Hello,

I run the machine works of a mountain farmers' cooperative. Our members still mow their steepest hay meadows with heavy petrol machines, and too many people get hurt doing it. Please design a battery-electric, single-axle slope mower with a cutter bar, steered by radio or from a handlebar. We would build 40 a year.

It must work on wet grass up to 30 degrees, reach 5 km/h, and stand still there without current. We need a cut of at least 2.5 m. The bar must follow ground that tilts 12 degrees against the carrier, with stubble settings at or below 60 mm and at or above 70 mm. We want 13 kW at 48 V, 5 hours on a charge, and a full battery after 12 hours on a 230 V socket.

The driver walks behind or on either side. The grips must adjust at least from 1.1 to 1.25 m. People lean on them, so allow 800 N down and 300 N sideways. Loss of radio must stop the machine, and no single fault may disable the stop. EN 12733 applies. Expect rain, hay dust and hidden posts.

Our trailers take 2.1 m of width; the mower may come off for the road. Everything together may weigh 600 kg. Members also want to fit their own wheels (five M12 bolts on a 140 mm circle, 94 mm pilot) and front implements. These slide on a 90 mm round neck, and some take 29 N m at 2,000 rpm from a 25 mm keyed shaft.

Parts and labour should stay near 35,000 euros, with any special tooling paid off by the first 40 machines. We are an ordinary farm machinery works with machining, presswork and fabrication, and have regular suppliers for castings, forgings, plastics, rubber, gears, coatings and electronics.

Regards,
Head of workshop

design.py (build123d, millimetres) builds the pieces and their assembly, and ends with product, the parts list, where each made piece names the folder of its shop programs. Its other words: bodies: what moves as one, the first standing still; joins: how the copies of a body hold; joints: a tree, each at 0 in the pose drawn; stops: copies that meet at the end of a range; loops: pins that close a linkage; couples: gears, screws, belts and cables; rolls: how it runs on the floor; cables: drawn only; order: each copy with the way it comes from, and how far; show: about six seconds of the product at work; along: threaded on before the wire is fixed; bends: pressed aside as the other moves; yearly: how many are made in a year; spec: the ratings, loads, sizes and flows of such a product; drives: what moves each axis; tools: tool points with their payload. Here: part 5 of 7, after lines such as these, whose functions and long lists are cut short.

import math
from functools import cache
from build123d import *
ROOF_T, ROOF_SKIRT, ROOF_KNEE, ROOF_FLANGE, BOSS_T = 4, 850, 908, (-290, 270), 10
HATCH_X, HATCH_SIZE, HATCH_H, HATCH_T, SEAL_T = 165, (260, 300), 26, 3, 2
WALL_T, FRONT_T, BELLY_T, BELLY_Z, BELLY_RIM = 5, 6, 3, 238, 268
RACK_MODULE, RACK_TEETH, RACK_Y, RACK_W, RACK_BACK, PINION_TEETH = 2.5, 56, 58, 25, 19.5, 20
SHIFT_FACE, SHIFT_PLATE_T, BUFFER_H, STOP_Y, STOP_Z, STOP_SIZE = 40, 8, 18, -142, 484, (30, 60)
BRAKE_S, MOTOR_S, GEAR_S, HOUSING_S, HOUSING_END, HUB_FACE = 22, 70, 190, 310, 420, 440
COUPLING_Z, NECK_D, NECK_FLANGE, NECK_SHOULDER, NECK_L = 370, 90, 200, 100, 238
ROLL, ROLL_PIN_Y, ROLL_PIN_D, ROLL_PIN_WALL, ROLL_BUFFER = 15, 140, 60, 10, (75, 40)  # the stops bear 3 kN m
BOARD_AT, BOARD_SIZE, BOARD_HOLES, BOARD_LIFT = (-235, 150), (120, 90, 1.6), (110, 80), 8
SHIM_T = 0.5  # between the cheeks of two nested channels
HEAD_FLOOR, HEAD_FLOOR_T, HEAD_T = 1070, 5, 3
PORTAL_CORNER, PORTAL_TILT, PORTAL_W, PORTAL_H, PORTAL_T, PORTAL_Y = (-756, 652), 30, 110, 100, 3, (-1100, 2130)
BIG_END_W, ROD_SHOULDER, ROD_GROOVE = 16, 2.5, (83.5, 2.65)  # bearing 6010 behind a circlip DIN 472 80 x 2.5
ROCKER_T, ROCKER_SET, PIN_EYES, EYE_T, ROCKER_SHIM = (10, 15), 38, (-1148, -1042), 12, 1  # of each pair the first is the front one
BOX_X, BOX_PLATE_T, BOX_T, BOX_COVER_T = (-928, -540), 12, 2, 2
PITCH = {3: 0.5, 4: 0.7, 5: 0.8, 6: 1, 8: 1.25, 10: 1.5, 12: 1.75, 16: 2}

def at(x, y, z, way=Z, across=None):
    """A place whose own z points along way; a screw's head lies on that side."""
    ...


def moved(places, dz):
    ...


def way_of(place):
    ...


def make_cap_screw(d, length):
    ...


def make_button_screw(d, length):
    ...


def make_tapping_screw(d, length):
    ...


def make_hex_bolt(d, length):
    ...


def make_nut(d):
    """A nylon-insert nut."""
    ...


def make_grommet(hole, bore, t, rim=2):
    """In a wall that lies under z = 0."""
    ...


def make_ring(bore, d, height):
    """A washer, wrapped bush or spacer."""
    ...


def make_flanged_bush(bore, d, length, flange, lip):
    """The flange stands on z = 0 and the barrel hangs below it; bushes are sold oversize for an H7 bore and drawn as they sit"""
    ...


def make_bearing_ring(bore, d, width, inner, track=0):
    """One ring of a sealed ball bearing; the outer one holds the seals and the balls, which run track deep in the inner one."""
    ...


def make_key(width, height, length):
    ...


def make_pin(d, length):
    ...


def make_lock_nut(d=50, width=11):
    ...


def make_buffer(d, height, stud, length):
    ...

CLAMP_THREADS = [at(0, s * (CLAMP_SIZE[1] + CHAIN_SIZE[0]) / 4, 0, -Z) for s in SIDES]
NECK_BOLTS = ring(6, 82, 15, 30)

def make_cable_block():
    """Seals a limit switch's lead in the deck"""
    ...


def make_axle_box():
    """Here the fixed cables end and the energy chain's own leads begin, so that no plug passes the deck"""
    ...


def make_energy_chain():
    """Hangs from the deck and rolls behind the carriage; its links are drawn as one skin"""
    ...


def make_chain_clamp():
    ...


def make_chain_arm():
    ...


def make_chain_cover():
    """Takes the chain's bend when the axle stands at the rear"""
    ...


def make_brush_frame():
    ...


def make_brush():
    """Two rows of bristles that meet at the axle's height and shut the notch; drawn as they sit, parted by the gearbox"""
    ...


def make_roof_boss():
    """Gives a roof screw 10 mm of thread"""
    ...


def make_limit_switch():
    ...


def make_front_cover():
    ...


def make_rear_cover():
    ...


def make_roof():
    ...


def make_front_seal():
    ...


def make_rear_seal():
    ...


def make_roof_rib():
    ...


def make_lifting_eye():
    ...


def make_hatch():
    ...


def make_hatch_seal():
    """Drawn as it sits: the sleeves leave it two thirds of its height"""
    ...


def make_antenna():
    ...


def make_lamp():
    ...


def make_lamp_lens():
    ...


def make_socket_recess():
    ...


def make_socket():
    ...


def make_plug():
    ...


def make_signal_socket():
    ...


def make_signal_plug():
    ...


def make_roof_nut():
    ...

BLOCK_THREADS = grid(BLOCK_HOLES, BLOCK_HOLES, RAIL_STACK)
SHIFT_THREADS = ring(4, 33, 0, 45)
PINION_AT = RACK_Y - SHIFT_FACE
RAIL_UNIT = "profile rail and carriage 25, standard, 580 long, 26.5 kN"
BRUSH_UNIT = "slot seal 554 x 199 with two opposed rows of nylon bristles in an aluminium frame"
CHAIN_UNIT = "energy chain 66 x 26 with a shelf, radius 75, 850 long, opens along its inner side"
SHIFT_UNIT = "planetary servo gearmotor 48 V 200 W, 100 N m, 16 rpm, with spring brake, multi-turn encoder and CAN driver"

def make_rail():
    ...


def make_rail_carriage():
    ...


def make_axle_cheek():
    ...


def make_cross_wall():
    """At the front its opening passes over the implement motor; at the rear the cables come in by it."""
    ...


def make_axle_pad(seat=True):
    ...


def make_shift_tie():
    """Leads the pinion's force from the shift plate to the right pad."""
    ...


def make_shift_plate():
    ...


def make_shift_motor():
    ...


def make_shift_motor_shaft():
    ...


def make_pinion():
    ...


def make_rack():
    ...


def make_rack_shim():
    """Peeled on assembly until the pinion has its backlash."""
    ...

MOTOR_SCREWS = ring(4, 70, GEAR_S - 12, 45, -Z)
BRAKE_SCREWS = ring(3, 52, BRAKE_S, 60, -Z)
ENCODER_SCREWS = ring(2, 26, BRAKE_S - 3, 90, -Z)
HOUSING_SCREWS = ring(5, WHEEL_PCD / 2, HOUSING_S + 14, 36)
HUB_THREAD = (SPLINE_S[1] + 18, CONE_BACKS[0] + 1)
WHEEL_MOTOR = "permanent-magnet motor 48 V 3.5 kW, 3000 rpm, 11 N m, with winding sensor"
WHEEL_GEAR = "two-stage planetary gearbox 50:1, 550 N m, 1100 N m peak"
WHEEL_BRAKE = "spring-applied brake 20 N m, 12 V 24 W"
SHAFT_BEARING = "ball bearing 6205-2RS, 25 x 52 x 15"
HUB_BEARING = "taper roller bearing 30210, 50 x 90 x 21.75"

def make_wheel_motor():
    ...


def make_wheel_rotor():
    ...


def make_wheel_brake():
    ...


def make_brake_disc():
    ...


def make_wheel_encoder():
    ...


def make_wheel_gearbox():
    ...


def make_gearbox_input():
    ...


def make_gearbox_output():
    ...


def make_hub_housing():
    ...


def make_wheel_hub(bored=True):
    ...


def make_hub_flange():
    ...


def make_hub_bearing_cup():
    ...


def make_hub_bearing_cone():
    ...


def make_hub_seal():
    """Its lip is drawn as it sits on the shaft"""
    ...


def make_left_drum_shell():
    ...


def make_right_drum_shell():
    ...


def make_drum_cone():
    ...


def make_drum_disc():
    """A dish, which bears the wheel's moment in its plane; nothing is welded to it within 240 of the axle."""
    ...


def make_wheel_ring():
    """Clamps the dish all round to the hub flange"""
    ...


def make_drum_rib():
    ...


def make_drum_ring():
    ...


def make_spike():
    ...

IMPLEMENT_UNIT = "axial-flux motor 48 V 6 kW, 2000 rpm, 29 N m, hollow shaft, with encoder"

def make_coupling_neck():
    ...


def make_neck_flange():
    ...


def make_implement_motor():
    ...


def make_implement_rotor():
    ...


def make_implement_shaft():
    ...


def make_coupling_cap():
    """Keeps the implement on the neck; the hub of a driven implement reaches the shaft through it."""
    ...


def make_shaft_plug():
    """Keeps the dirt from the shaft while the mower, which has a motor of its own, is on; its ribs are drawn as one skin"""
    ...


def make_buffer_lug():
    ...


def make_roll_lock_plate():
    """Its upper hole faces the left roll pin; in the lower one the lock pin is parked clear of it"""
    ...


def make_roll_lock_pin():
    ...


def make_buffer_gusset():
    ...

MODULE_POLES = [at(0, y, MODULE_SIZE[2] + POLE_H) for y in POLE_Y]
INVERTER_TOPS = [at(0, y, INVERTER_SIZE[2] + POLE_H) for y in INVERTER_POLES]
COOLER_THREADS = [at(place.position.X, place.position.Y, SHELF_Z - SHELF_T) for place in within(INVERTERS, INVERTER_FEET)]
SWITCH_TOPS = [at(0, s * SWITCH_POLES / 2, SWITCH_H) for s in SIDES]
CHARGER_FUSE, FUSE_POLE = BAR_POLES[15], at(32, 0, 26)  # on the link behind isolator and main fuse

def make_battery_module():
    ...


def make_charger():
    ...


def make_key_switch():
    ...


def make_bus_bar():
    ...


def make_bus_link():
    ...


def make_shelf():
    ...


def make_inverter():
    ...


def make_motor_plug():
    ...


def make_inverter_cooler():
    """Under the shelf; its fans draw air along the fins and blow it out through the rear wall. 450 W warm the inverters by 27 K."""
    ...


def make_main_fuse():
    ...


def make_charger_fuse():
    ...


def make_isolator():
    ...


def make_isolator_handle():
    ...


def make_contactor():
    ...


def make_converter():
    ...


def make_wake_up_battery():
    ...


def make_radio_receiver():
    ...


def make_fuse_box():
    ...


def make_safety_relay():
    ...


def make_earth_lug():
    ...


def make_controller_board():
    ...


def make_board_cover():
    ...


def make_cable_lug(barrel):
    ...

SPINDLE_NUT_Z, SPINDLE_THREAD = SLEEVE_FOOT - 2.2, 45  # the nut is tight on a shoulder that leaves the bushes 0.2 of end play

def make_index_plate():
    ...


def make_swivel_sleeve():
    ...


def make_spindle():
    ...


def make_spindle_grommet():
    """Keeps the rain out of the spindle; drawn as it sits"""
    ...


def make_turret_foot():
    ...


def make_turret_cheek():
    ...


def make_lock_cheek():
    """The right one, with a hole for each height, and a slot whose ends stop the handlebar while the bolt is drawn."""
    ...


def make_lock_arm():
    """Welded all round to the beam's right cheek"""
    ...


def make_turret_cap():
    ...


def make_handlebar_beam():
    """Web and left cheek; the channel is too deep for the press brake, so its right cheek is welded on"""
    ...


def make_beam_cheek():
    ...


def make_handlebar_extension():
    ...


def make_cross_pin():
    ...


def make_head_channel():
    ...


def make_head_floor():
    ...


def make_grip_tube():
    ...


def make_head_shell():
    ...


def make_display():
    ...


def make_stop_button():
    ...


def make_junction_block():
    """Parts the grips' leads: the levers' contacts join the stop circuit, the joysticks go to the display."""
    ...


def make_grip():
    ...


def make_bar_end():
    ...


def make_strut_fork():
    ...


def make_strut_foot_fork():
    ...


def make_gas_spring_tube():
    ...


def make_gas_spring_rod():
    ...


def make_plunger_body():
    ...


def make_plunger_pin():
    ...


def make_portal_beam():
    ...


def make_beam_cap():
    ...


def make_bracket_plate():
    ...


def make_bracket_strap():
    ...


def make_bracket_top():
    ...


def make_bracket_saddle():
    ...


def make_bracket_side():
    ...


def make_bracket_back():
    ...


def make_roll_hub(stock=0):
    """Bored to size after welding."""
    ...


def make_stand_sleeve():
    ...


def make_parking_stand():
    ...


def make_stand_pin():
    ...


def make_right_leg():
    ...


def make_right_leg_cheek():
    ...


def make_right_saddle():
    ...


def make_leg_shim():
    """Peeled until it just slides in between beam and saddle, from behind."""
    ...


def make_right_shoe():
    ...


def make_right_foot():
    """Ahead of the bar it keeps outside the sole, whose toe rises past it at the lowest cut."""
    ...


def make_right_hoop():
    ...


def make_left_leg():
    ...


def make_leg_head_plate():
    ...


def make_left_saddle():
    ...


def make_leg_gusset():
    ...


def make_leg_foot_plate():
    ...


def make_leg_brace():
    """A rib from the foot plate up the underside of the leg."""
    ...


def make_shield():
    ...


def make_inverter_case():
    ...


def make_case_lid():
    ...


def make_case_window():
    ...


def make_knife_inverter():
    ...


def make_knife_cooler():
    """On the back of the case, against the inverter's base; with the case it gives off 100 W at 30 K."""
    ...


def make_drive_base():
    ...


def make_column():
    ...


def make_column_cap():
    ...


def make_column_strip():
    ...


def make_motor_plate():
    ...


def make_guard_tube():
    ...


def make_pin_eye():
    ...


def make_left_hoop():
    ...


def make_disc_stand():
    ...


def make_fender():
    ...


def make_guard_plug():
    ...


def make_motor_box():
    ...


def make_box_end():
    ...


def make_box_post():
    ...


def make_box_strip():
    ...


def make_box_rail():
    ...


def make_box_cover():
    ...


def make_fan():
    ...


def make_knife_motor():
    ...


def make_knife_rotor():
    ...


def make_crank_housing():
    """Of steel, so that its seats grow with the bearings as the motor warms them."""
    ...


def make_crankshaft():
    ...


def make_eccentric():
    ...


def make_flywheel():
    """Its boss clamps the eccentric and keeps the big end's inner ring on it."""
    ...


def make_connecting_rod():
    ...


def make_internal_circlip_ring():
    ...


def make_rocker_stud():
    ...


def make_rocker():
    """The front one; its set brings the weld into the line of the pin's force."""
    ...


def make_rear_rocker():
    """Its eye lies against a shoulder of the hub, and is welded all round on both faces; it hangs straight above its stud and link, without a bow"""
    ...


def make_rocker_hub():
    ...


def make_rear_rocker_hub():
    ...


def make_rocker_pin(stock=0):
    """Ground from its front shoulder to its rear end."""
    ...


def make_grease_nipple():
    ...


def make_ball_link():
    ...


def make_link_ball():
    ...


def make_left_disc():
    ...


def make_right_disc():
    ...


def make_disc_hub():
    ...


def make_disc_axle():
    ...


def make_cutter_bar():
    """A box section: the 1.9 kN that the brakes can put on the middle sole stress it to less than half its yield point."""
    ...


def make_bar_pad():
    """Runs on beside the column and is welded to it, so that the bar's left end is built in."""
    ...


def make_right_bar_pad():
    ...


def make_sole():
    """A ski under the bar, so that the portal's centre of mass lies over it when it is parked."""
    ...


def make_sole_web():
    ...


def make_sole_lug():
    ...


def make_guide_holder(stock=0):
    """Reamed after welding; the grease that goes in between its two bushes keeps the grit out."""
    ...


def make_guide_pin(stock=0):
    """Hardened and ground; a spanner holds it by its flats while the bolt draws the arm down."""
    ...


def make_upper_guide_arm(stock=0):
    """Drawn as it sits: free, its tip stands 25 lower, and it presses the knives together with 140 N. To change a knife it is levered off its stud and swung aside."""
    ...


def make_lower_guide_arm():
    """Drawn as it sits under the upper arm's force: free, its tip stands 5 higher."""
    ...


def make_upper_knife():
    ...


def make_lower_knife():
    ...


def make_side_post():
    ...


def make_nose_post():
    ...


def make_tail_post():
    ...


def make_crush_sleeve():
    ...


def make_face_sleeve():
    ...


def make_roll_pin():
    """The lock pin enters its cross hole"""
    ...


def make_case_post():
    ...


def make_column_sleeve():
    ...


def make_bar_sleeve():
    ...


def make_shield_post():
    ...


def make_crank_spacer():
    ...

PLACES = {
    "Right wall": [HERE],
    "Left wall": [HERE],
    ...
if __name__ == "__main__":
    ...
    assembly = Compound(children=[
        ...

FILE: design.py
        *[place * make_roof_boss() for place in PLACES["Roof boss"]],  # Roof boss
        *[place * make_side_post() for place in PLACES["Side post"]],  # Side post
        *[place * make_nose_post() for place in PLACES["Nose post"]],  # Nose post
        *[place * make_tail_post() for place in PLACES["Tail post"]],  # Tail post
        *[place * make_hex_bolt(10, 30) for place in PLACES["Front wall bolt"]],  # Front wall bolt
        *[place * make_nut(10) for place in PLACES["Front wall nut"]],  # Front wall nut
        *[place * make_button_screw(6, 20) for place in PLACES["Deck screw"]],  # Deck screw
        *[place * make_hex_bolt(10, 30) for place in PLACES["Stop screw"]],  # Stop screw
        *[place * make_button_screw(5, 10) for place in PLACES["Belly screw"]],  # Belly screw
        *[place * make_buffer(25, BUFFER_H, 6, 10) for place in PLACES["Shift buffer"]],  # Shift buffer
        *[place * make_limit_switch() for place in PLACES["Limit switch"]],  # Limit switch
        *[place * make_cable_block() for place in PLACES["Cable block"]],  # Cable block
        *[place * make_axle_box() for place in PLACES["Axle box"]],  # Axle box
        *[place * make_button_screw(5, 12) for place in PLACES["Axle box screw"]],  # Axle box screw
        *[place * make_energy_chain() for place in PLACES["Energy chain"]],  # Energy chain
        *[place * make_chain_clamp() for place in PLACES["Chain clamp"]],  # Chain clamp
        *[place * make_button_screw(5, 20) for place in PLACES["Chain clamp screw"]],  # Chain clamp screw
        *[place * make_chain_cover() for place in PLACES["Chain cover"]],  # Chain cover
        *[place * make_button_screw(5, 10) for place in PLACES["Chain cover screw"]],  # Chain cover screw
        *[place * make_brush_frame() for place in PLACES["Brush frame"]],  # Brush frame
        *[place * make_brush() for place in PLACES["Brush"]],  # Brush
        *[place * make_button_screw(5, 10) for place in PLACES["Brush screw"]],  # Brush screw
        *[place * make_front_cover() for place in PLACES["Front cover"]],  # Front cover
        *[place * make_rear_cover() for place in PLACES["Rear cover"]],  # Rear cover
        *[place * make_roof() for place in PLACES["Roof"]],  # Roof
        *[place * make_roof_rib() for place in PLACES["Roof rib"]],  # Roof rib
        *[place * make_front_seal() for place in PLACES["Front seal"]],  # Front seal
        *[place * make_rear_seal() for place in PLACES["Rear seal"]],  # Rear seal
        *[place * make_lifting_eye() for place in PLACES["Lifting eye"]],  # Lifting eye
        *[place * make_hatch() for place in PLACES["Hatch"]],  # Hatch
        *[place * make_hatch_seal() for place in PLACES["Hatch seal"]],  # Hatch seal
        *[place * make_antenna() for place in PLACES["Antenna"]],  # Antenna
        *[place * make_lamp() for place in PLACES["Lamp"]],  # Lamp
        *[place * make_lamp_lens() for place in PLACES["Lamp lens"]],  # Lamp lens
        *[place * make_socket_recess() for place in PLACES["Socket recess"]],  # Socket recess
        *[place * make_socket() for place in PLACES["Socket"]],  # Socket
        *[place * make_plug() for place in PLACES["Plug"]],  # Plug
        *[place * make_signal_socket() for place in PLACES["Signal socket"]],  # Signal socket
        *[place * make_signal_plug() for place in PLACES["Signal plug"]],  # Signal plug
        *[place * make_button_screw(6, 12) for place in PLACES["Cover screw"]],  # Cover screw
        *[place * make_hex_bolt(8, 16) for place in PLACES["Roof screw"]],  # Roof screw
        *[place * make_roof_nut() for place in PLACES["Roof nut"]],  # Roof nut
        *[place * make_ring(6.4, 9, HATCH_T + SEAL_T) for place in PLACES["Hatch sleeve"]],  # Hatch sleeve
        *[place * make_ring(6.4, 16, 2) for place in PLACES["Hatch washer"]],  # Hatch washer
        *[place * make_button_screw(6, 20) for place in PLACES["Hatch screw"]],  # Hatch screw
        *[place * make_button_screw(6, 16) for place in PLACES["Lamp screw"]],  # Lamp screw
        *[place * make_button_screw(4, 10) for place in PLACES["Recess screw"]],  # Recess screw
        *[place * make_grommet(16, 12, 2) for place in PLACES["Grommet"]],  # Grommet
        *[place * make_grommet(20, 8, WALL_T, 1.2) for place in PLACES["Wall grommet"]],  # Wall grommet
        *[place * make_grommet(26, 8, ROOF_T) for place in PLACES["Lamp grommet"]],  # Lamp grommet
        *[place * make_rail() for place in PLACES["Rail"]],  # Rail
        *[place * make_rail_carriage() for place in PLACES["Rail carriage"]],  # Rail carriage
        *[place * make_axle_cheek() for place in PLACES["Axle cheek"]],  # Axle cheek
        *[place * make_cross_wall() for place in PLACES["Cross wall"]],  # Cross wall
        *[place * make_axle_pad() for place in PLACES["Axle pad"]],  # Axle pad
        *[place * make_shift_plate() for place in PLACES["Shift plate"]],  # Shift plate
        *[place * make_shift_tie() for place in PLACES["Shift tie"]],  # Shift tie
        *[place * make_chain_arm() for place in PLACES["Chain arm"]],  # Chain arm
        *[place * make_shift_motor() for place in PLACES["Shift motor"]],  # Shift motor
        *[place * make_shift_motor_shaft() for place in PLACES["Shift motor shaft"]],  # Shift motor shaft
        *[place * make_pinion() for place in PLACES["Pinion"]],  # Pinion
        *[place * make_rack() for place in PLACES["Rack"]],  # Rack
        *[place * make_rack_shim() for place in PLACES["Rack shim"]],  # Rack shim
        *[place * make_cap_screw(6, 25) for place in PLACES["Rail screw"]],  # Rail screw
        *[place * make_cap_screw(6, 18) for place in PLACES["Rail carriage screw"]],  # Rail carriage screw
        *[place * make_button_screw(6, 20) for place in PLACES["Rack screw"]],  # Rack screw
        *[place * make_pin(6, 16) for place in PLACES["Rack dowel"]],  # Rack dowel
        *[place * make_button_screw(6, 16) for place in PLACES["Shift motor screw"]],  # Shift motor screw
        *[place * make_ring(6.6, 28, 2) for place in PLACES["Pinion washer"]],  # Pinion washer
        *[place * make_cap_screw(6, 12) for place in PLACES["Pinion screw"]],  # Pinion screw
        *[place * make_wheel_motor() for place in PLACES["Wheel motor"]],  # Wheel motor
        *[place * make_wheel_rotor() for place in PLACES["Wheel rotor"]],  # Wheel rotor
        *[place * make_wheel_brake() for place in PLACES["Wheel brake"]],  # Wheel brake
        *[place * make_brake_disc() for place in PLACES["Brake disc"]],  # Brake disc
        *[place * make_wheel_encoder() for place in PLACES["Wheel encoder"]],  # Wheel encoder
        *[place * make_wheel_gearbox() for place in PLACES["Wheel gearbox"]],  # Wheel gearbox
        *[place * make_gearbox_input() for place in PLACES["Gearbox input"]],  # Gearbox input
        *[place * make_gearbox_output() for place in PLACES["Gearbox output"]],  # Gearbox output
        *[place * make_hub_housing() for place in PLACES["Hub housing"]],  # Hub housing
        *[place * make_wheel_hub() for place in PLACES["Wheel hub"]],  # Wheel hub
        *[place * make_hub_flange() for place in PLACES["Hub flange"]],  # Hub flange
        *[place * make_hub_bearing_cup() for place in PLACES["Hub bearing cup"]],  # Hub bearing cup
        *[place * make_hub_bearing_cone() for place in PLACES["Hub bearing cone"]],  # Hub bearing cone
        *[place * make_hub_seal() for place in PLACES["Hub seal"]],  # Hub seal
        *[place * make_lock_nut() for place in PLACES["Hub nut"]],  # Hub nut
        *[place * make_cap_screw(10, 25) for place in PLACES["Gearbox screw"]],  # Gearbox screw
        *[place * make_cap_screw(6, 20) for place in PLACES["Wheel motor screw"]],  # Wheel motor screw
        *[place * make_button_screw(6, 55) for place in PLACES["Brake screw"]],  # Brake screw
        *[place * make_button_screw(4, 8) for place in PLACES["Encoder screw"]],  # Encoder screw
        *[place * make_cap_screw(10, 30) for place in PLACES["Hub housing screw"]],  # Hub housing screw
        *[place * make_ring(13, 24, 2.5) for place in PLACES["Wheel washer"]],  # Wheel washer
        *[place * make_hex_bolt(12, 35) for place in PLACES["Wheel bolt"]],  # Wheel bolt
        *[place * make_left_drum_shell() for place in PLACES["Left drum shell"]],  # Left drum shell
        *[place * make_right_drum_shell() for place in PLACES["Right drum shell"]],  # Right drum shell
        *[place * make_drum_cone() for place in PLACES["Drum cone"]],  # Drum cone
        *[place * make_drum_disc() for place in PLACES["Drum disc"]],  # Drum disc
        *[place * make_wheel_ring() for place in PLACES["Wheel ring"]],  # Wheel ring
        *[place * make_drum_rib() for place in PLACES["Drum rib"]],  # Drum rib
        *[place * make_drum_ring() for place in PLACES["Drum ring"]],  # Drum ring
        *[place * make_spike() for place in PLACES["Spike"]],  # Spike
        *[place * make_coupling_neck() for place in PLACES["Coupling neck"]],  # Coupling neck
        *[place * make_neck_flange() for place in PLACES["Neck flange"]],  # Neck flange
        *[place * make_implement_motor() for place in PLACES["Implement motor"]],  # Implement motor
        *[place * make_implement_rotor() for place in PLACES["Implement rotor"]],  # Implement rotor
        *[place * make_implement_shaft() for place in PLACES["Implement shaft"]],  # Implement shaft
        *[place * make_coupling_cap() for place in PLACES["Coupling cap"]],  # Coupling cap
        *[place * make_shaft_plug() for place in PLACES["Shaft plug"]],  # Shaft plug
        *[place * make_buffer_lug() for place in PLACES["Buffer lug"]],  # Buffer lug
        *[place * make_buffer_gusset() for place in PLACES["Buffer gusset"]],  # Buffer gusset
        *[place * make_buffer(*ROLL_BUFFER, 12, 16) for place in PLACES["Roll buffer"]],  # Roll buffer
        *[place * make_roll_lock_plate() for place in PLACES["Roll lock plate"]],  # Roll lock plate
        *[place * make_roll_lock_pin() for place in PLACES["Roll lock pin"]],  # Roll lock pin
        *[place * make_key(8, 7, 32) for place in PLACES["Implement key"]],  # Implement key
        *[place * make_bearing_ring(25, 52, 15, True, 1.2) for place in PLACES["Implement bearing inner"]],  # Implement bearing inner
        *[place * make_bearing_ring(25, 52, 15, False, 1.2) for place in PLACES["Implement bearing outer"]],  # Implement bearing outer
        *[place * make_cap_screw(8, 25) for place in PLACES["Implement screw"]],  # Implement screw
        *[place * make_hex_bolt(12, 40) for place in PLACES["Neck bolt"]],  # Neck bolt
        *[place * make_hex_bolt(8, 25) for place in PLACES["Coupling cap screw"]],  # Coupling cap screw
        *[place * make_battery_module() for place in PLACES["Battery module"]],  # Battery module
        *[place * make_charger() for place in PLACES["Charger"]],  # Charger
        *[place * make_key_switch() for place in PLACES["Key switch"]],  # Key switch
        *[place * make_bus_bar() for place in PLACES["Bus bar"]],  # Bus bar
        *[place * make_bus_link() for place in PLACES["Bus link"]],  # Bus link
        *[place * make_shelf() for place in PLACES["Shelf"]],  # Shelf
        *[place * make_inverter() for place in PLACES["Inverter"]],  # Inverter
        *[place * make_motor_plug() for place in PLACES["Motor plug"]],  # Motor plug
        *[place * make_inverter_cooler() for place in PLACES["Inverter cooler"]],  # Inverter cooler
        *[place * make_main_fuse() for place in PLACES["Main fuse"]],  # Main fuse
        *[place * make_charger_fuse() for place in PLACES["Charger fuse"]],  # Charger fuse
        *[place * make_isolator() for place in PLACES["Isolator"]],  # Isolator
        *[place * make_isolator_handle() for place in PLACES["Isolator handle"]],  # Isolator handle
        *[place * make_contactor() for place in PLACES["Contactor"]],  # Contactor
        *[place * make_converter() for place in PLACES["Converter"]],  # Converter
        *[place * make_wake_up_battery() for place in PLACES["Wake-up battery"]],  # Wake-up battery
        *[place * make_radio_receiver() for place in PLACES["Radio receiver"]],  # Radio receiver
        *[place * make_fuse_box() for place in PLACES["Fuse box"]],  # Fuse box
        *[place * make_safety_relay() for place in PLACES["Safety relay"]],  # Safety relay
        *[place * make_earth_lug() for place in PLACES["Earth lug"]],  # Earth lug
        *[place * make_button_screw(6, 8) for place in PLACES["Earth screw"]],  # Earth screw
        *[place * make_controller_board() for place in PLACES["Controller board"]],  # Controller board
        *[place * make_board_cover() for place in PLACES["Board cover"]],  # Board cover
        *[place * make_ring(3.2, 6, BOARD_LIFT) for place in PLACES["Board spacer"]],  # Board spacer
        *[place * make_cap_screw(3, 14) for place in PLACES["Board screw"]],  # Board screw
        *[place * make_cap_screw(8, 16) for place in PLACES["Battery screw"]],  # Battery screw
        *[place * make_button_screw(6, 10) for place in PLACES["Charger screw"]],  # Charger screw
        *[place * make_hex_bolt(8, 16) for place in PLACES["Pole screw"]],  # Pole screw
        *[place * make_hex_bolt(8, 20) for place in PLACES["Lug screw"]],  # Lug screw
        *[place * make_cable_lug(16) for place in PLACES["Cable lug"]],  # Cable lug
        *[place * make_cable_lug(13) for place in PLACES["Branch lug"]],  # Branch lug
        *[place * make_button_screw(5, 20) for place in PLACES["Inverter screw"]],  # Inverter screw
        *[place * make_button_screw(5, 10) for place in PLACES["Unit screw"]],  # Unit screw
        *[place * make_button_screw(5, 12) for place in PLACES["Shelf screw"]],  # Shelf screw
        *[place * make_index_plate() for place in PLACES["Index plate"]],  # Index plate
        *[place * make_swivel_sleeve() for place in PLACES["Swivel sleeve"]],  # Swivel sleeve
        *[place * make_spindle() for place in PLACES["Spindle"]],  # Spindle
        *[place * make_spindle_grommet() for place in PLACES["Spindle grommet"]],  # Spindle grommet
        *[place * make_turret_foot() for place in PLACES["Turret foot"]],  # Turret foot
        *[place * make_turret_cheek() for place in PLACES["Turret cheek"]],  # Turret cheek
        *[place * make_lock_cheek() for place in PLACES["Lock cheek"]],  # Lock cheek
        *[place * make_turret_cap() for place in PLACES["Turret cap"]],  # Turret cap
        *[place * make_handlebar_beam() for place in PLACES["Handlebar beam"]],  # Handlebar beam
        *[place * make_beam_cheek() for place in PLACES["Beam cheek"]],  # Beam cheek
        *[place * make_lock_arm() for place in PLACES["Lock arm"]],  # Lock arm
        *[place * make_handlebar_extension() for place in PLACES["Handlebar extension"]],  # Handlebar extension
        *[place * make_cross_pin() for place in PLACES["Cross pin"]],  # Cross pin
        *[place * make_ring(10.2, 22, SHIM_T) for place in PLACES["Cheek shim"]],  # Cheek shim
        *[place * make_head_channel() for place in PLACES["Head channel"]],  # Head channel
        *[place * make_head_floor() for place in PLACES["Head floor"]],  # Head floor
        *[place * make_grip_tube() for place in PLACES["Grip tube"]],  # Grip tube
        *[place * make_head_shell() for place in PLACES["Head shell"]],  # Head shell
        *[place * make_display() for place in PLACES["Display"]],  # Display
        *[place * make_stop_button() for place in PLACES["Stop button"]],  # Stop button
        *[place * make_junction_block() for place in PLACES["Junction block"]],  # Junction block
        *[place * make_button_screw(4, 8) for place in PLACES["Junction screw"]],  # Junction screw
        *[place * make_grip() for place in PLACES["Grip"]],  # Grip
        *[place * make_bar_end() for place in PLACES["Bar end"]],  # Bar end
        *[place * make_strut_fork() for place in PLACES["Strut fork"]],  # Strut fork
        *[place * make_strut_foot_fork() for place in PLACES["Strut foot fork"]],  # Strut foot fork
        *[place * make_gas_spring_tube() for place in PLACES["Gas spring tube"]],  # Gas spring tube
        *[place * make_gas_spring_rod() for place in PLACES["Gas spring rod"]],  # Gas spring rod
        *[place * make_plunger_body() for place in PLACES["Plunger body"]],  # Plunger body
        *[place * make_plunger_pin() for place in PLACES["Plunger pin"]],  # Plunger pin
        *[place * make_flanged_bush(50, 56, 27, 72, 2) for place in PLACES["Swivel bush"]],  # Swivel bush
        *[place * make_lock_nut(SPINDLE_THREAD, 10) for place in PLACES["Spindle nut"]],  # Spindle nut
        *[place * make_pin(12, 20) for place in PLACES["Swivel stop pin"]],  # Swivel stop pin
        *[place * make_pin(12, 20) for place in PLACES["Lift stop pin"]],  # Lift stop pin
        *[place * make_flanged_bush(16, 18, 12, 24, 1) for place in PLACES["Lift bush"]],  # Lift bush
        *[place * make_button_screw(10, 16) for place in PLACES["Lift screw"]],  # Lift screw
        *[place * make_button_screw(10, 25) for place in PLACES["Lock arm screw"]],  # Lock arm screw
        *[place * make_button_screw(10, 20) for place in PLACES["Extension screw"]],  # Extension screw
        *[place * make_hex_bolt(10, 20) for place in PLACES["Tilt screw"]],  # Tilt screw
        *[place * make_hex_bolt(10, 100) for place in PLACES["Strut bolt"]],  # Strut bolt
        *[place * make_hex_bolt(10, 75) for place in PLACES["Strut foot bolt"]],  # Strut foot bolt
        *[place * make_nut(10) for place in PLACES["Strut nut"]],  # Strut nut
        *[place * make_grommet(26, 8, HEAD_FLOOR_T) for place in PLACES["Head grommet"]],  # Head grommet
        *[place * make_tapping_screw(4.2, 16) for place in PLACES["Head shell screw"]],  # Head shell screw
        *[place * make_cap_screw(5, 40) for place in PLACES["Grip screw"]],  # Grip screw
        *[place * make_portal_beam() for place in PLACES["Portal beam"]],  # Portal beam
        *[place * make_crush_sleeve() for place in PLACES["Crush sleeve"]],  # Crush sleeve
        *[place * make_hex_bolt(12, 130) for place in PLACES["Portal bolt"]],  # Portal bolt
        *[place * make_ring(13, 24, 2.5) for place in PLACES["Portal washer"]],  # Portal washer
        *[place * make_nut(12) for place in PLACES["Portal nut"]],  # Portal nut
        *[place * make_hex_bolt(10, 140) for place in PLACES["Face bolt"]],  # Face bolt
        *[place * make_face_sleeve() for place in PLACES["Face sleeve"]],  # Face sleeve
        *[place * make_nut(10) for place in PLACES["Face nut"]],  # Face nut
        *[place * make_grommet(34, 28, PORTAL_T) for place in PLACES["Beam grommet"]],  # Beam grommet
        *[place * make_grommet(20, 6, PORTAL_T) for place in PLACES["Lead grommet"]],  # Lead grommet
        *[place * make_beam_cap() for place in PLACES["Beam cap"]],  # Beam cap
        *[place * make_bracket_plate() for place in PLACES["Bracket plate"]],  # Bracket plate
        *[place * make_bracket_strap() for place in PLACES["Bracket strap"]],  # Bracket strap
        *[place * make_bracket_top() for place in PLACES["Bracket top"]],  # Bracket top
        *[place * make_bracket_saddle() for place in PLACES["Bracket saddle"]],  # Bracket saddle
        *[place * make_bracket_side() for place in PLACES["Bracket side"]],  # Bracket side
        *[place * make_bracket_back() for place in PLACES["Bracket back"]],  # Bracket back
        *[place * make_roll_hub() for place in PLACES["Roll hub"]],  # Roll hub
        *[place * make_roll_pin() for place in PLACES["Roll pin"]],  # Roll pin
        *[place * make_flanged_bush(NECK_D, 100, 43, 120, 3) for place in PLACES["Roll bush"]],  # Roll bush
        *[place * make_stand_sleeve() for place in PLACES["Stand sleeve"]],  # Stand sleeve
        *[place * make_parking_stand() for place in PLACES["Parking stand"]],  # Parking stand
        *[place * make_stand_pin() for place in PLACES["Stand pin"]],  # Stand pin
        *[place * make_right_leg() for place in PLACES["Right leg"]],  # Right leg
        *[place * make_right_leg_cheek() for place in PLACES["Right leg cheek"]],  # Right leg cheek
        *[place * make_right_saddle() for place in PLACES["Right saddle"]],  # Right saddle
        *[place * make_leg_shim() for place in PLACES["Leg shim"]],  # Leg shim
        *[place * make_right_shoe() for place in PLACES["Right shoe"]],  # Right shoe
        *[place * make_right_foot() for place in PLACES["Right foot"]],  # Right foot
        *[place * make_right_hoop() for place in PLACES["Right hoop"]],  # Right hoop
        *[place * make_hex_bolt(12, 25) for place in PLACES["Shoe bolt"]],  # Shoe bolt
        *[place * make_nut(12) for place in PLACES["Shoe nut"]],  # Shoe nut
        *[place * make_left_leg() for place in PLACES["Left leg"]],  # Left leg
        *[place * make_leg_head_plate() for place in PLACES["Leg head plate"]],  # Leg head plate
        *[place * make_left_saddle() for place in PLACES["Left saddle"]],  # Left saddle
        *[place * make_leg_gusset() for place in PLACES["Leg gusset"]],  # Leg gusset
        *[place * make_leg_foot_plate() for place in PLACES["Leg foot plate"]],  # Leg foot plate
        *[place * make_leg_brace() for place in PLACES["Leg brace"]],  # Leg brace
        *[place * make_hex_bolt(12, 75) for place in PLACES["Leg bolt"]],  # Leg bolt
        *[place * make_shield() for place in PLACES["Shield"]],  # Shield
        *[place * make_shield_post() for place in PLACES["Shield post"]],  # Shield post
        *[place * make_button_screw(6, 12) for place in PLACES["Shield screw"]],  # Shield screw
        *[place * make_inverter_case() for place in PLACES["Inverter case"]],  # Inverter case
        *[place * make_case_lid() for place in PLACES["Case lid"]],  # Case lid
        *[place * make_case_window() for place in PLACES["Case window"]],  # Case window
        *[place * make_knife_inverter() for place in PLACES["Knife inverter"]],  # Knife inverter
        *[place * make_knife_cooler() for place in PLACES["Knife cooler"]],  # Knife cooler
        *[place * make_case_post() for place in PLACES["Case post"]],  # Case post
        *[place * make_grommet(30, 24, 2) for place in PLACES["Conduit grommet"]],  # Conduit grommet
        *[place * make_button_screw(6, 12) for place in PLACES["Lid screw"]],  # Lid screw
        *[place * make_button_screw(6, 16) for place in PLACES["Knife inverter screw"]],  # Knife inverter screw
        *[place * make_drive_base() for place in PLACES["Drive base"]],  # Drive base
        *[place * make_column() for place in PLACES["Column"]],  # Column
        *[place * make_column_cap() for place in PLACES["Column cap"]],  # Column cap
        *[place * make_column_strip() for place in PLACES["Column strip"]],  # Column strip
        *[place * make_motor_plate() for place in PLACES["Motor plate"]],  # Motor plate
        *[place * make_guard_tube() for place in PLACES["Guard tube"]],  # Guard tube
        *[place * make_pin_eye() for place in PLACES["Pin eye"]],  # Pin eye
        *[place * make_left_hoop() for place in PLACES["Left hoop"]],  # Left hoop
        *[place * make_disc_stand() for place in PLACES["Disc stand"]],  # Disc stand
        *[place * make_fender() for place in PLACES["Fender"]],  # Fender
        *[place * make_column_sleeve() for place in PLACES["Column sleeve"]],  # Column sleeve
        *[place * make_guard_plug() for place in PLACES["Guard plug"]],  # Guard plug
        *[place * make_hex_bolt(8, 16) for place in PLACES["Fender bolt"]],  # Fender bolt
        *[place * make_motor_box() for place in PLACES["Motor box"]],  # Motor box
        *[place * make_box_end() for place in PLACES["Box end"]],  # Box end
        *[place * make_box_post() for place in PLACES["Box post"]],  # Box post
        *[place * make_box_strip() for place in PLACES["Box strip"]],  # Box strip
        *[place * make_box_rail() for place in PLACES["Box rail"]],  # Box rail
        *[place * make_box_cover() for place in PLACES["Box cover"]],  # Box cover
        *[place * make_ring(6.4, 18, 1.6) for place in PLACES["Vent washer"]],  # Vent washer
        *[place * make_button_screw(6, 10) for place in PLACES["Box screw"]],  # Box screw
        *[place * make_grommet(20, 0, BOX_T) for place in PLACES["Box plug"]],  # Box plug
        *[place * make_fan() for place in PLACES["Fan"]],  # Fan
        *[place * make_button_screw(4, 12) for place in PLACES["Fan screw"]],  # Fan screw
        *[place * make_knife_motor() for place in PLACES["Knife motor"]],  # Knife motor
        *[place * make_knife_rotor() for place in PLACES["Knife rotor"]],  # Knife rotor
        *[place * make_crank_housing() for place in PLACES["Crank housing"]],  # Crank housing
        *[place * make_crankshaft() for place in PLACES["Crankshaft"]],  # Crankshaft
        *[place * make_eccentric() for place in PLACES["Eccentric"]],  # Eccentric
        *[place * make_flywheel() for place in PLACES["Flywheel"]],  # Flywheel
        *[place * make_connecting_rod() for place in PLACES["Connecting rod"]],  # Connecting rod
        *[place * make_rocker_stud() for place in PLACES["Rocker stud"]],  # Rocker stud
        *[place * make_rocker() for place in PLACES["Rocker"]],  # Rocker
        *[place * make_rocker_hub() for place in PLACES["Rocker hub"]],  # Rocker hub
        *[place * make_rear_rocker() for place in PLACES["Rear rocker"]],  # Rear rocker
        *[place * make_rear_rocker_hub() for place in PLACES["Rear rocker hub"]],  # Rear rocker hub
        *[place * make_rocker_pin() for place in PLACES["Rocker pin"]],  # Rocker pin
        *[place * make_ring(20.1, 28, ROCKER_SHIM) for place in PLACES["Rocker shim"]],  # Rocker shim
        *[place * make_grease_nipple() for place in PLACES["Grease nipple"]],  # Grease nipple
        *[place * make_ball_link() for place in PLACES["Ball link"]],  # Ball link
        *[place * make_link_ball() for place in PLACES["Link ball"]],  # Link ball
        *[place * make_hex_bolt(10, 40) for place in PLACES["Link bolt"]],  # Link bolt
        *[place * make_hex_bolt(10, 45) for place in PLACES["Rear link bolt"]],  # Rear link bolt
        *[place * make_nut(10) for place in PLACES["Link nut"]],  # Link nut
        *[place * make_cap_screw(10, 25) for place in PLACES["Head bolt"]],  # Head bolt
        *[place * make_hex_bolt(12, 30) for place in PLACES["Stud bolt"]],  # Stud bolt
        *[place * make_ring(8.4, 30, 3) for place in PLACES["Rocker washer"]],  # Rocker washer
        *[place * make_hex_bolt(8, 16) for place in PLACES["Rocker bolt"]],  # Rocker bolt
        *[place * make_ring(13, 30, 4) for place in PLACES["Rocker nut washer"]],  # Rocker nut washer
        *[place * make_nut(12) for place in PLACES["Rocker nut"]],  # Rocker nut
        *[place * make_flanged_bush(20, 23, 16.5, 30, 1.5) for place in PLACES["Rocker bush"]],  # Rocker bush
        *[place * make_ring(20, 23, 25) for place in PLACES["Small end bush"]],  # Small end bush
        *[place * make_bearing_ring(50, 80, BIG_END_W, True, 1.5) for place in PLACES["Big end inner"]],  # Big end inner
        *[place * make_bearing_ring(50, 80, BIG_END_W, False, 1.5) for place in PLACES["Big end outer"]],  # Big end outer
        *[place * make_internal_circlip_ring() for place in PLACES["Rod circlip"]],  # Rod circlip
        *[place * make_bearing_ring(25, 52, 15, True, 1.2) for place in PLACES["Crank bearing inner"]],  # Crank bearing inner
        *[place * make_bearing_ring(25, 52, 15, False, 1.2) for place in PLACES["Crank bearing outer"]],  # Crank bearing outer
        *[place * make_crank_spacer() for place in PLACES["Crank spacer"]],  # Crank spacer
        *[place * make_key(8, 7, 32) for place in PLACES["Motor key"]],  # Motor key
        *[place * make_key(6, 6, 20) for place in PLACES["Eccentric key"]],  # Eccentric key
        *[place * make_cap_screw(8, 40) for place in PLACES["Crank housing screw"]],  # Crank housing screw
        *[place * make_cap_screw(8, 25) for place in PLACES["Rotor screw"]],  # Rotor screw
        *[place * make_ring(8.4, 30, 3) for place in PLACES["Flywheel washer"]],  # Flywheel washer
        *[place * make_hex_bolt(8, 30) for place in PLACES["Flywheel bolt"]],  # Flywheel bolt
        *[place * make_left_disc() for place in PLACES["Left disc"]],  # Left disc
        *[place * make_right_disc() for place in PLACES["Right disc"]],  # Right disc
        *[place * make_disc_hub() for place in PLACES["Disc hub"]],  # Disc hub
        *[place * make_disc_axle() for place in PLACES["Disc axle"]],  # Disc axle
        *[place * make_flanged_bush(20, 23, 16.5, 30, 1.5) for place in PLACES["Disc bush"]],  # Disc bush
        *[place * make_ring(8.4, 30, 3) for place in PLACES["Disc washer"]],  # Disc washer
        *[place * make_hex_bolt(8, 16) for place in PLACES["Disc bolt"]],  # Disc bolt
        *[place * make_cutter_bar() for place in PLACES["Cutter bar"]],  # Cutter bar
        *[place * make_bar_sleeve() for place in PLACES["Bar sleeve"]],  # Bar sleeve
        *[place * make_bar_pad() for place in PLACES["Bar pad"]],  # Bar pad
        *[place * make_right_bar_pad() for place in PLACES["Right bar pad"]],  # Right bar pad
        *[place * make_hex_bolt(10, 60) for place in PLACES["Bar bolt"]],  # Bar bolt
        *[place * make_sole() for place in PLACES["Sole"]],  # Sole
        *[place * make_sole_web() for place in PLACES["Sole web"]],  # Sole web
        *[place * make_sole_lug() for place in PLACES["Sole lug"]],  # Sole lug
        *[place * make_guide_holder() for place in PLACES["Guide holder"]],  # Guide holder
        *[place * make_guide_pin() for place in PLACES["Guide pin"]],  # Guide pin
        *[place * make_upper_guide_arm() for place in PLACES["Upper guide arm"]],  # Upper guide arm
        *[place * make_lower_guide_arm() for place in PLACES["Lower guide arm"]],  # Lower guide arm
        *[place * make_upper_knife() for place in PLACES["Upper knife"]],  # Upper knife
        *[place * make_lower_knife() for place in PLACES["Lower knife"]],  # Lower knife
        *[place * make_hex_bolt(8, 25) for place in PLACES["Sole bolt"]],  # Sole bolt
        *[place * make_nut(8) for place in PLACES["Sole nut"]],  # Sole nut
        *[place * make_flanged_bush(20, 23, 16.5, 30, 1.5) for place in PLACES["Guide bush"]],  # Guide bush
        *[place * make_hex_bolt(8, 20) for place in PLACES["Guide bolt"]],  # Guide bolt
        *[place * make_flanged_bush(10, 12, 7, 18, 1) for place in PLACES["Tip bush"]],  # Tip bush
    ])


# ======== The product

S235, S355, C45, ALLOY_STEEL = "mild steel S235", "structural steel S355", "steel C45", "alloy steel 42CrMo4"
STAINLESS, AL_5052, AL_6061 = "stainless steel 304", "aluminium 5052-H32", "aluminium 6061-T6"
BLACK, GREY, WHITE, TURQUOISE = "#1d1f24 paint", "#454a54 paint", "#eceef0 paint", "#0a8fb8 paint"
FRAME, BOX_GREY, CASE_GREY, DISC_GREY = "#4a4340 paint", "#6f6a6c paint", "#74777f paint", "#a39a94 paint"


def xyz(point):
    return [round(v, 9) for v in (point.position if isinstance(point, Location) else point)]


def male(d, z0, z1, pitch=None):
    return [{"male": True, "d": d, "pitch": pitch or PITCH[d], "from": [0, 0, z0], "to": [0, 0, z1]}]


def female(places, d, depth, pitch=None):
    return [{"male": False, "d": d, "pitch": pitch or PITCH[d], "from": xyz(place), "to": xyz(place * Pos(0, 0, -depth))} for place in places]


def made(folder, material, finish, **more):
    return {"folder": folder, "material": material, "finish": finish, **more}


def bought(name, finish, material, grams, threads=None):
    return {"bought": name, "finish": finish, "material": material, "grams": grams, **({"threads": threads} if threads else {})}


def every(*names):
    """All copies of each piece; a name that ends in a number is one copy."""
    return [copy for name in names for copy in ([f"{name}-{k + 1}" for k in range(len(PLACES[name]))] if name in PLACES else [name])]


def share(k, *names, of=2):
    """The k-th share of the copies of each piece: 0 is the left or front one."""
    return [copy for name in names for copy in every(name)[k * len(PLACES[name]) // of:(k + 1) * len(PLACES[name]) // of]]


def place_of(copy):
    name, number = copy.rsplit("-", 1)
    return PLACES[name][int(number) - 1]


def joined(how, host, *names):
    return [[copy, every(host)[0], how] for copy in every(*names)]


def paired(how, firsts, seconds):
    """Spreads the copies of firsts evenly over those of seconds."""
    firsts, seconds = every(firsts), every(seconds)
    return [[copy, seconds[k * len(seconds) // len(firsts)], how] for k, copy in enumerate(firsts)]


def hinge(name, on, moves, place, span=None, **more):
    return {"name": name, "type": "hinge", "on": on, "moves": moves, "at": xyz(place), "axis": xyz(way_of(place)), **({"range": list(span)} if span else {}), **more}


def slide(name, on, moves, place, span, **more):
    return {**hinge(name, on, moves, place, span, **more), "type": "slide"}


def loop(first, second, place, **more):
    return {"between": [first, second], "at": xyz(place), "axis": xyz(way_of(place)), **more}


pieces = {
    "Right wall": made("right_wall", AL_5052, BLACK),
    "Left wall": made("left_wall", AL_5052, BLACK),
    "Rear wall": made("rear_wall", AL_5052, BLACK),
    "Front wall": made("front_wall", S355, BLACK),
    "Wall rib": made("wall_rib", S355, BLACK),
    "Deck tie": made("deck_tie", S355, BLACK),
    "Wall web": made("wall_web", S355, BLACK),
    "Deck": made("deck", AL_5052, BLACK),
    "Stop lug": made("stop_lug", AL_6061, "aluminium"),
    "Belly pan": made("belly_pan", AL_5052, BLACK),
    "Roof boss": made("roof_boss", AL_5052, BLACK),
    "Side post": made("side_post", AL_6061, BLACK),
    "Nose post": made("nose_post", S235, BLACK),
    "Tail post": made("tail_post", AL_6061, BLACK),
    "Front wall bolt": {"bought": "ISO4017 M10x30"},
    "Front wall nut": {"bought": "ISO7040 M10"},
    "Deck screw": {"bought": "ISO7380 M6x20"},
    "Stop screw": {"bought": "ISO4017 M10x30"},
    "Belly screw": {"bought": "ISO7380 M5x10"},
    "Shift buffer": bought("polyurethane buffer 25 x 18, 95 Shore A, one stud M6, 5 kN", "black rubber", "polyurethane rubber", 22, male(6, 0, -10)),
    "Limit switch": bought("inductive limit switch M12 x 1, 12 V, range 8 mm", "nickel", "brass", 25, male(12, 0, -20, 1)),
    "Cable block": bought("split rubber cable plug 10 x 16, bore 4", "black rubber", "rubber EPDM", 1),
    "Axle box": bought("sealed feed-through junction box 76 x 110 x 80, six studs M6 160 A, signal terminals and clamping glands", "#8f959c plastic", "PA6-GF30 V0", 520),
    "Axle box screw": {"bought": "ISO7380 M5x12"},
    "Energy chain": {**bought(CHAIN_UNIT, "black plastic", "PA6-GF30", 620), "flexible": True},
    "Chain clamp": bought("mounting clamp with strain-relief comb for an energy chain 66 x 26", "black plastic", "PA6-GF30", 30, female(CLAMP_THREADS, 5, 17)),
    "Chain clamp screw": {"bought": "ISO7380 M5x20"},
    "Chain cover": made("chain_cover", "PA12", "black plastic"),
    "Chain cover screw": {"bought": "ISO7380 M5x10"},
    "Brush frame": bought(BRUSH_UNIT, "black paint", "aluminium", 300),
    "Brush": {**bought(BRUSH_UNIT, "black plastic", "PA6", 130), "flexible": True},
    "Brush screw": {"bought": "ISO7380 M5x10"},
    "Front cover": made("front_cover", AL_5052, WHITE),
    "Rear cover": made("rear_cover", AL_5052, TURQUOISE),
    "Roof": made("roof", S235, GREY),
    "Roof rib": made("roof_rib", S235, GREY),
    "Front seal": bought("self-adhesive EPDM foam strip 4 x 2.6, 560 long", "black rubber", "EPDM foam", 2),
    "Rear seal": bought("self-adhesive EPDM foam strip 4 x 2.6, 565 long", "black rubber", "EPDM foam", 2),
    "Lifting eye": made("lifting_eye", S235, GREY),
    "Hatch": made("hatch", "PA12", "#6b6f78 plastic"),
    "Hatch seal": bought("self-adhesive EPDM foam tape 6 x 3", "black rubber", "EPDM foam", 3),
    "Antenna": bought("low-profile radio antenna 2.4 GHz, self-adhesive", "black plastic", "ASA", 70),
    "Lamp": bought("LED light bar 12 V 24 W", "black paint", "aluminium", 750),
    "Lamp lens": bought("LED light bar 12 V 24 W", "#e8ebee plastic", "PC", 50),
    "Socket recess": made("socket_recess", S235, BLACK),
    "Socket": bought("keyed panel socket 48 V 150 A with signal contacts, snap-in", "black plastic", "PA6-GF30", 160),
    "Plug": bought("keyed cable plug 48 V 150 A with signal contacts", "black plastic", "PA6-GF30", 220),
    "Signal socket": bought("keyed panel socket M12 with long neck, 4 poles, M16 x 1.5", "nickel", "brass", 45, male(16, 0, -14, 1.5)),
    "Signal plug": bought("keyed push-pull cable plug M12, 4 poles", "black plastic", "PA6", 15),
    "Cover screw": {"bought": "ISO7380 M6x12"},
    "Roof screw": {"bought": "ISO4017 M8x16"},
    "Roof nut": bought("weld nut DIN 929 M6", "bright steel", "steel", 3, female([at(0, 0, 5)], 6, 5.75)),

    "Hatch sleeve": bought("spacer sleeve 6.4 x 9 x 5", "stainless steel", "stainless steel", 1),
    "Hatch washer": bought("sealing washer 6.4 x 16, steel with bonded EPDM", "blackened steel", "steel", 2),
    "Hatch screw": {"bought": "ISO7380 M6x20"},
    "Lamp screw": {"bought": "ISO7380 M6x16"},
    "Recess screw": {"bought": "ISO7380 M4x10"},
    "Grommet": bought("rubber grommet 16 x 12 x 2", "black rubber", "rubber EPDM", 2),
    "Wall grommet": bought("rubber grommet 20 x 8 x 5", "black rubber", "rubber EPDM", 3),
    "Lamp grommet": bought("rubber grommet 26 x 8 x 4", "black rubber", "rubber EPDM", 5),
    "Rail": bought(RAIL_UNIT, "ground steel", "bearing steel", 1860),
    "Rail carriage": bought(RAIL_UNIT, "ground steel", "bearing steel", 510, female(BLOCK_THREADS, 6, 8)),
    "Axle cheek": made("axle_cheek", S235, BLACK),
    "Cross wall": made("cross_wall", S235, BLACK),
    "Axle pad": made("axle_pad", S235, BLACK),
    "Shift plate": made("shift_plate", S235, BLACK),
    "Shift tie": made("shift_tie", S235, BLACK),
    "Chain arm": made("chain_arm", S235, BLACK),
    "Shift motor": bought(SHIFT_UNIT, "black paint", "steel", 4300, female(SHIFT_THREADS, 6, 12)),
    "Shift motor shaft": bought(SHIFT_UNIT, "bright steel", "steel", 900, female([at(0, 0, PINION_AT + RACK_W - 1)], 6, 14)),
    "Pinion": made("pinion", C45, "blackened steel"),
    "Rack": made("rack", C45, "blackened steel"),
    "Rack shim": bought("laminated shim 25 x 440 x 1, peels in layers of 0.05", "stainless steel", "stainless steel", 85),
    "Rail screw": {"bought": "ISO4762 M6x25"},
    "Rail carriage screw": {"bought": "ISO4762 M6x18"},
    "Rack screw": {"bought": "ISO7380 M6x20"},
    "Rack dowel": {"bought": "ISO2338 6x16"},
    "Shift motor screw": {"bought": "ISO7380 M6x16"},
    "Pinion washer": bought("large washer 6.6 x 28 x 2", "zinc steel", "steel", 9),
    "Pinion screw": {"bought": "ISO4762 M6x12"},
    "Wheel motor": bought(WHEEL_MOTOR, "black paint", "aluminium", 5500, female(moved(BRAKE_SCREWS, BRAKE_S - MOTOR_S), 6, 12)),
    "Wheel rotor": bought(WHEEL_MOTOR, "bright steel", "steel", 2900),
    "Wheel brake": bought(WHEEL_BRAKE, "zinc steel", "steel", 2400, female(moved(ENCODER_SCREWS, -3), 4, 8)),
    "Brake disc": bought(WHEEL_BRAKE, "grey steel", "steel", 250),
    "Wheel encoder": bought("on-axis magnetic encoder, absolute, sine and cosine, 5 V", "black plastic", "PBT-GF30", 45),
    "Wheel gearbox": bought(WHEEL_GEAR, "grey paint", "cast iron", 8000, female(moved(MOTOR_SCREWS, -12), 6, 12) + female(moved(HOUSING_SCREWS, -14), 10, 20)),
    "Gearbox input": bought(WHEEL_GEAR, "bright steel", "steel", 800),
    "Gearbox output": bought(WHEEL_GEAR, "bright steel", "steel", 3600),
    "Hub housing": made("hub_housing", AL_6061, BLACK),
    "Wheel hub": made("wheel_hub", ALLOY_STEEL, "bright steel", threads=male(50, *HUB_THREAD, 1.5)),
    "Hub flange": made("hub_flange", S355, "bright steel"),
    "Hub bearing cup": bought(HUB_BEARING, "ground steel", "bearing steel 100Cr6", 178),
    "Hub bearing cone": bought(HUB_BEARING, "ground steel", "bearing steel 100Cr6", 362),
    "Hub seal": bought("shaft seal 70 x 90 x 10", "black rubber", "rubber NBR", 45),
    "Hub nut": bought("self-locking bearing nut KM10, M50 x 1.5", "bright steel", "steel", 140, female([at(0, 0, 11)], 50, 11, 1.5)),
    "Gearbox screw": {"bought": "ISO4762 M10x25"},
    "Wheel motor screw": {"bought": "ISO4762 M6x20"},
    "Brake screw": {"bought": "ISO7380 M6x55"},
    "Encoder screw": {"bought": "ISO7380 M4x8"},
    "Hub housing screw": {"bought": "ISO4762 M10x30"},
    "Wheel washer": {"bought": "ISO7089 M12"},
    "Wheel bolt": {"bought": "ISO4017 M12x35"},
    "Left drum shell": made("left_drum_shell", AL_5052, "aluminium"),
    "Right drum shell": made("right_drum_shell", AL_5052, "aluminium"),
    "Drum cone": made("drum_cone", AL_5052, "aluminium"),
    "Drum disc": made("drum_disc", AL_5052, "aluminium"),
    "Wheel ring": made("wheel_ring", AL_5052, "aluminium"),
    "Drum rib": made("drum_rib", AL_5052, "aluminium"),
    "Drum ring": made("drum_ring", AL_5052, "aluminium"),
    "Spike": made("spike", AL_6061, "aluminium"),
    "Coupling neck": made("coupling_neck", S355, "zinc steel"),
    "Neck flange": made("neck_flange", S355, "zinc steel"),
    "Implement motor": bought(IMPLEMENT_UNIT, "black paint", "aluminium", 7500, female(moved(NECK_BOLTS, -15 - FRONT_T), 12, 22)),
    "Implement rotor": bought(IMPLEMENT_UNIT, "bright steel", "steel", 5000),
    "Implement shaft": made("implement_shaft", ALLOY_STEEL, "bright steel"),
    "Coupling cap": made("coupling_cap", AL_6061, "aluminium"),
    "Shaft plug": bought("ribbed plug for a bore of 44", "black plastic", "PE", 5),
    "Buffer lug": made("buffer_lug", S355, BLACK),
    "Buffer gusset": made("buffer_gusset", S355, BLACK),
    "Roll buffer": bought("rubber buffer 75 x 40 with steel face, one stud M12, 25 kN", "black rubber", "rubber NR", 330, male(12, 0, -16)),
    "Roll lock plate": made("roll_lock_plate", S355, BLACK),
    "Roll lock pin": bought("detent pin 16 x 34 with knob and sprung ball", "stainless steel", "stainless steel", 110),
    "Implement key": bought("parallel key DIN 6885 A 8 x 7 x 32", "bright steel", "steel C45", 13),
    "Implement bearing inner": bought(SHAFT_BEARING, "ground steel", "bearing steel", 40),
    "Implement bearing outer": bought(SHAFT_BEARING, "ground steel", "bearing steel", 88),
    "Implement screw": {"bought": "ISO4762 M8x25"},
    "Neck bolt": {"bought": "ISO4017 M12x40"},
    "Coupling cap screw": {"bought": "ISO4017 M8x25"},
    "Battery module": bought("lithium-ion battery module 48 V 125 Ah, 6000 Wh, with management unit, protection and thermistors", "#8f959c paint", "aluminium", 38300, female(MODULE_POLES, 8, 14)),
    "Charger": bought("sealed on-board charger 230 V to 48 V, 2000 W, two-way, with capped inlet 16 A, earth, CAN and two interlock contacts that the mains plug opens", "aluminium", "aluminium", 5290),
    "Key switch": bought("panel key switch 22 mm, off - walk - radio, with contacts for each mode, 12 V 6 A, snap-in", "black plastic", "PA6", 60),
    "Bus bar": made("bus_bar", "copper", "tin"),
    "Bus link": made("bus_link", "copper", "tin"),
    "Shelf": made("shelf", AL_5052, "aluminium"),
    "Inverter": bought("motor inverter 48 V 275 A with its own fuse, encoder input, CAN and safe torque off", "#2a2d33 plastic", "aluminium", 1900, female(INVERTER_TOPS, 8, 14)),
    "Motor plug": bought("keyed angled plug, three phases 150 A and eight signal contacts", "#d9741a plastic", "PA6-GF30 V0", 130),
    "Inverter cooler": bought("hollow-fin cooler 180 x 40 x 520, 0.06 K/W, with four sealed fans 12 V 10 W", "aluminium", "aluminium", 3600, female(COOLER_THREADS, 5, 8)),
    "Main fuse": bought("fuse 355 A 80 V in its holder", "black plastic", "PBT-GF30 V0", 220, female(SWITCH_TOPS, 8, 14)),
    "Charger fuse": bought("terminal fuse 60 A 58 V in its bolt-on holder, M8", "black plastic", "PBT-GF30 V0", 70, female([FUSE_POLE], 8, 14)),
    "Isolator": bought("battery isolator switch 48 V 500 A", "#c0281e plastic", "PBT-GF30 V0", 420, female(SWITCH_TOPS, 8, 14)),
    "Isolator handle": bought("push-in extension handle 190 long for a battery isolator", "#c0281e plastic", "PA6-GF30", 45),
    "Contactor": bought("main contactor 48 V 500 A with precharge, coil 12 V 6 W", "black plastic", "PBT-GF30 V0", 480, female(SWITCH_TOPS, 8, 14)),
    "Converter": bought("DC/DC converter 48 V to 13.8 V, 300 W, fused, with enable input", "aluminium", "aluminium", 750),
    "Wake-up battery": bought("sealed wake-up battery 12 V 6.5 Ah with fuse", "black plastic", "ABS", 2100),
    "Radio receiver": bought("safety radio receiver 12 V 3 W, CAN, two stop relays", "#d9a514 plastic", "PA6-GF30", 420),
    "Fuse box": bought("sealed fuse box 58 V with three fuses, 100 A, 10 A and 10 A", "black plastic", "PBT-GF30 V0", 200),
    "Safety relay": bought("sealed safety relay 12 V 2 W, two channels with cross-fault detection, two guided contacts 8 A in series", "#d9a514 plastic", "PA6-GF30 V0", 260),
    "Earth lug": bought("toothed earth lug M6 for 2.5 mm2", "tin", "copper", 2),
    "Earth screw": {"bought": "ISO7380 M6x8"},
    "Controller board": made("controller_board", "FR4", "green"),
    "Board cover": made("board_cover", "PA12", "black plastic"),
    "Board spacer": bought("aluminium spacer 3.2 x 6 x 8", "aluminium", "aluminium", 1),
    "Board screw": {"bought": "ISO4762 M3x14"},
    "Battery screw": {"bought": "ISO4762 M8x16"},
    "Charger screw": {"bought": "ISO7380 M6x10"},
    "Pole screw": {"bought": "ISO4017 M8x16"},
    "Lug screw": {"bought": "ISO4017 M8x20"},
    "Cable lug": bought("tubular cable lug 70 mm2, M8", "tin", "copper", 35),
    "Branch lug": bought("tubular cable lug to 35 mm2, M8", "tin", "copper", 20),
    "Inverter screw": {"bought": "ISO7380 M5x20"},
    "Unit screw": {"bought": "ISO7380 M5x10"},
    "Shelf screw": {"bought": "ISO7380 M5x12"},
    "Index plate": made("index_plate", S235, GREY),
    "Swivel sleeve": made("swivel_sleeve", S355, GREY),
    "Spindle": made("spindle", S355, GREY, threads=male(SPINDLE_THREAD, SPINDLE_NUT_Z - 14, SPINDLE_NUT_Z - 3, 1.5)),
    "Spindle grommet": bought("rubber cable plug for a bore of 34, two leads", "black rubber", "rubber EPDM", 15),
    "Turret foot": made("turret_foot", S235, GREY),
    "Turret cheek": made("turret_cheek", S235, GREY),
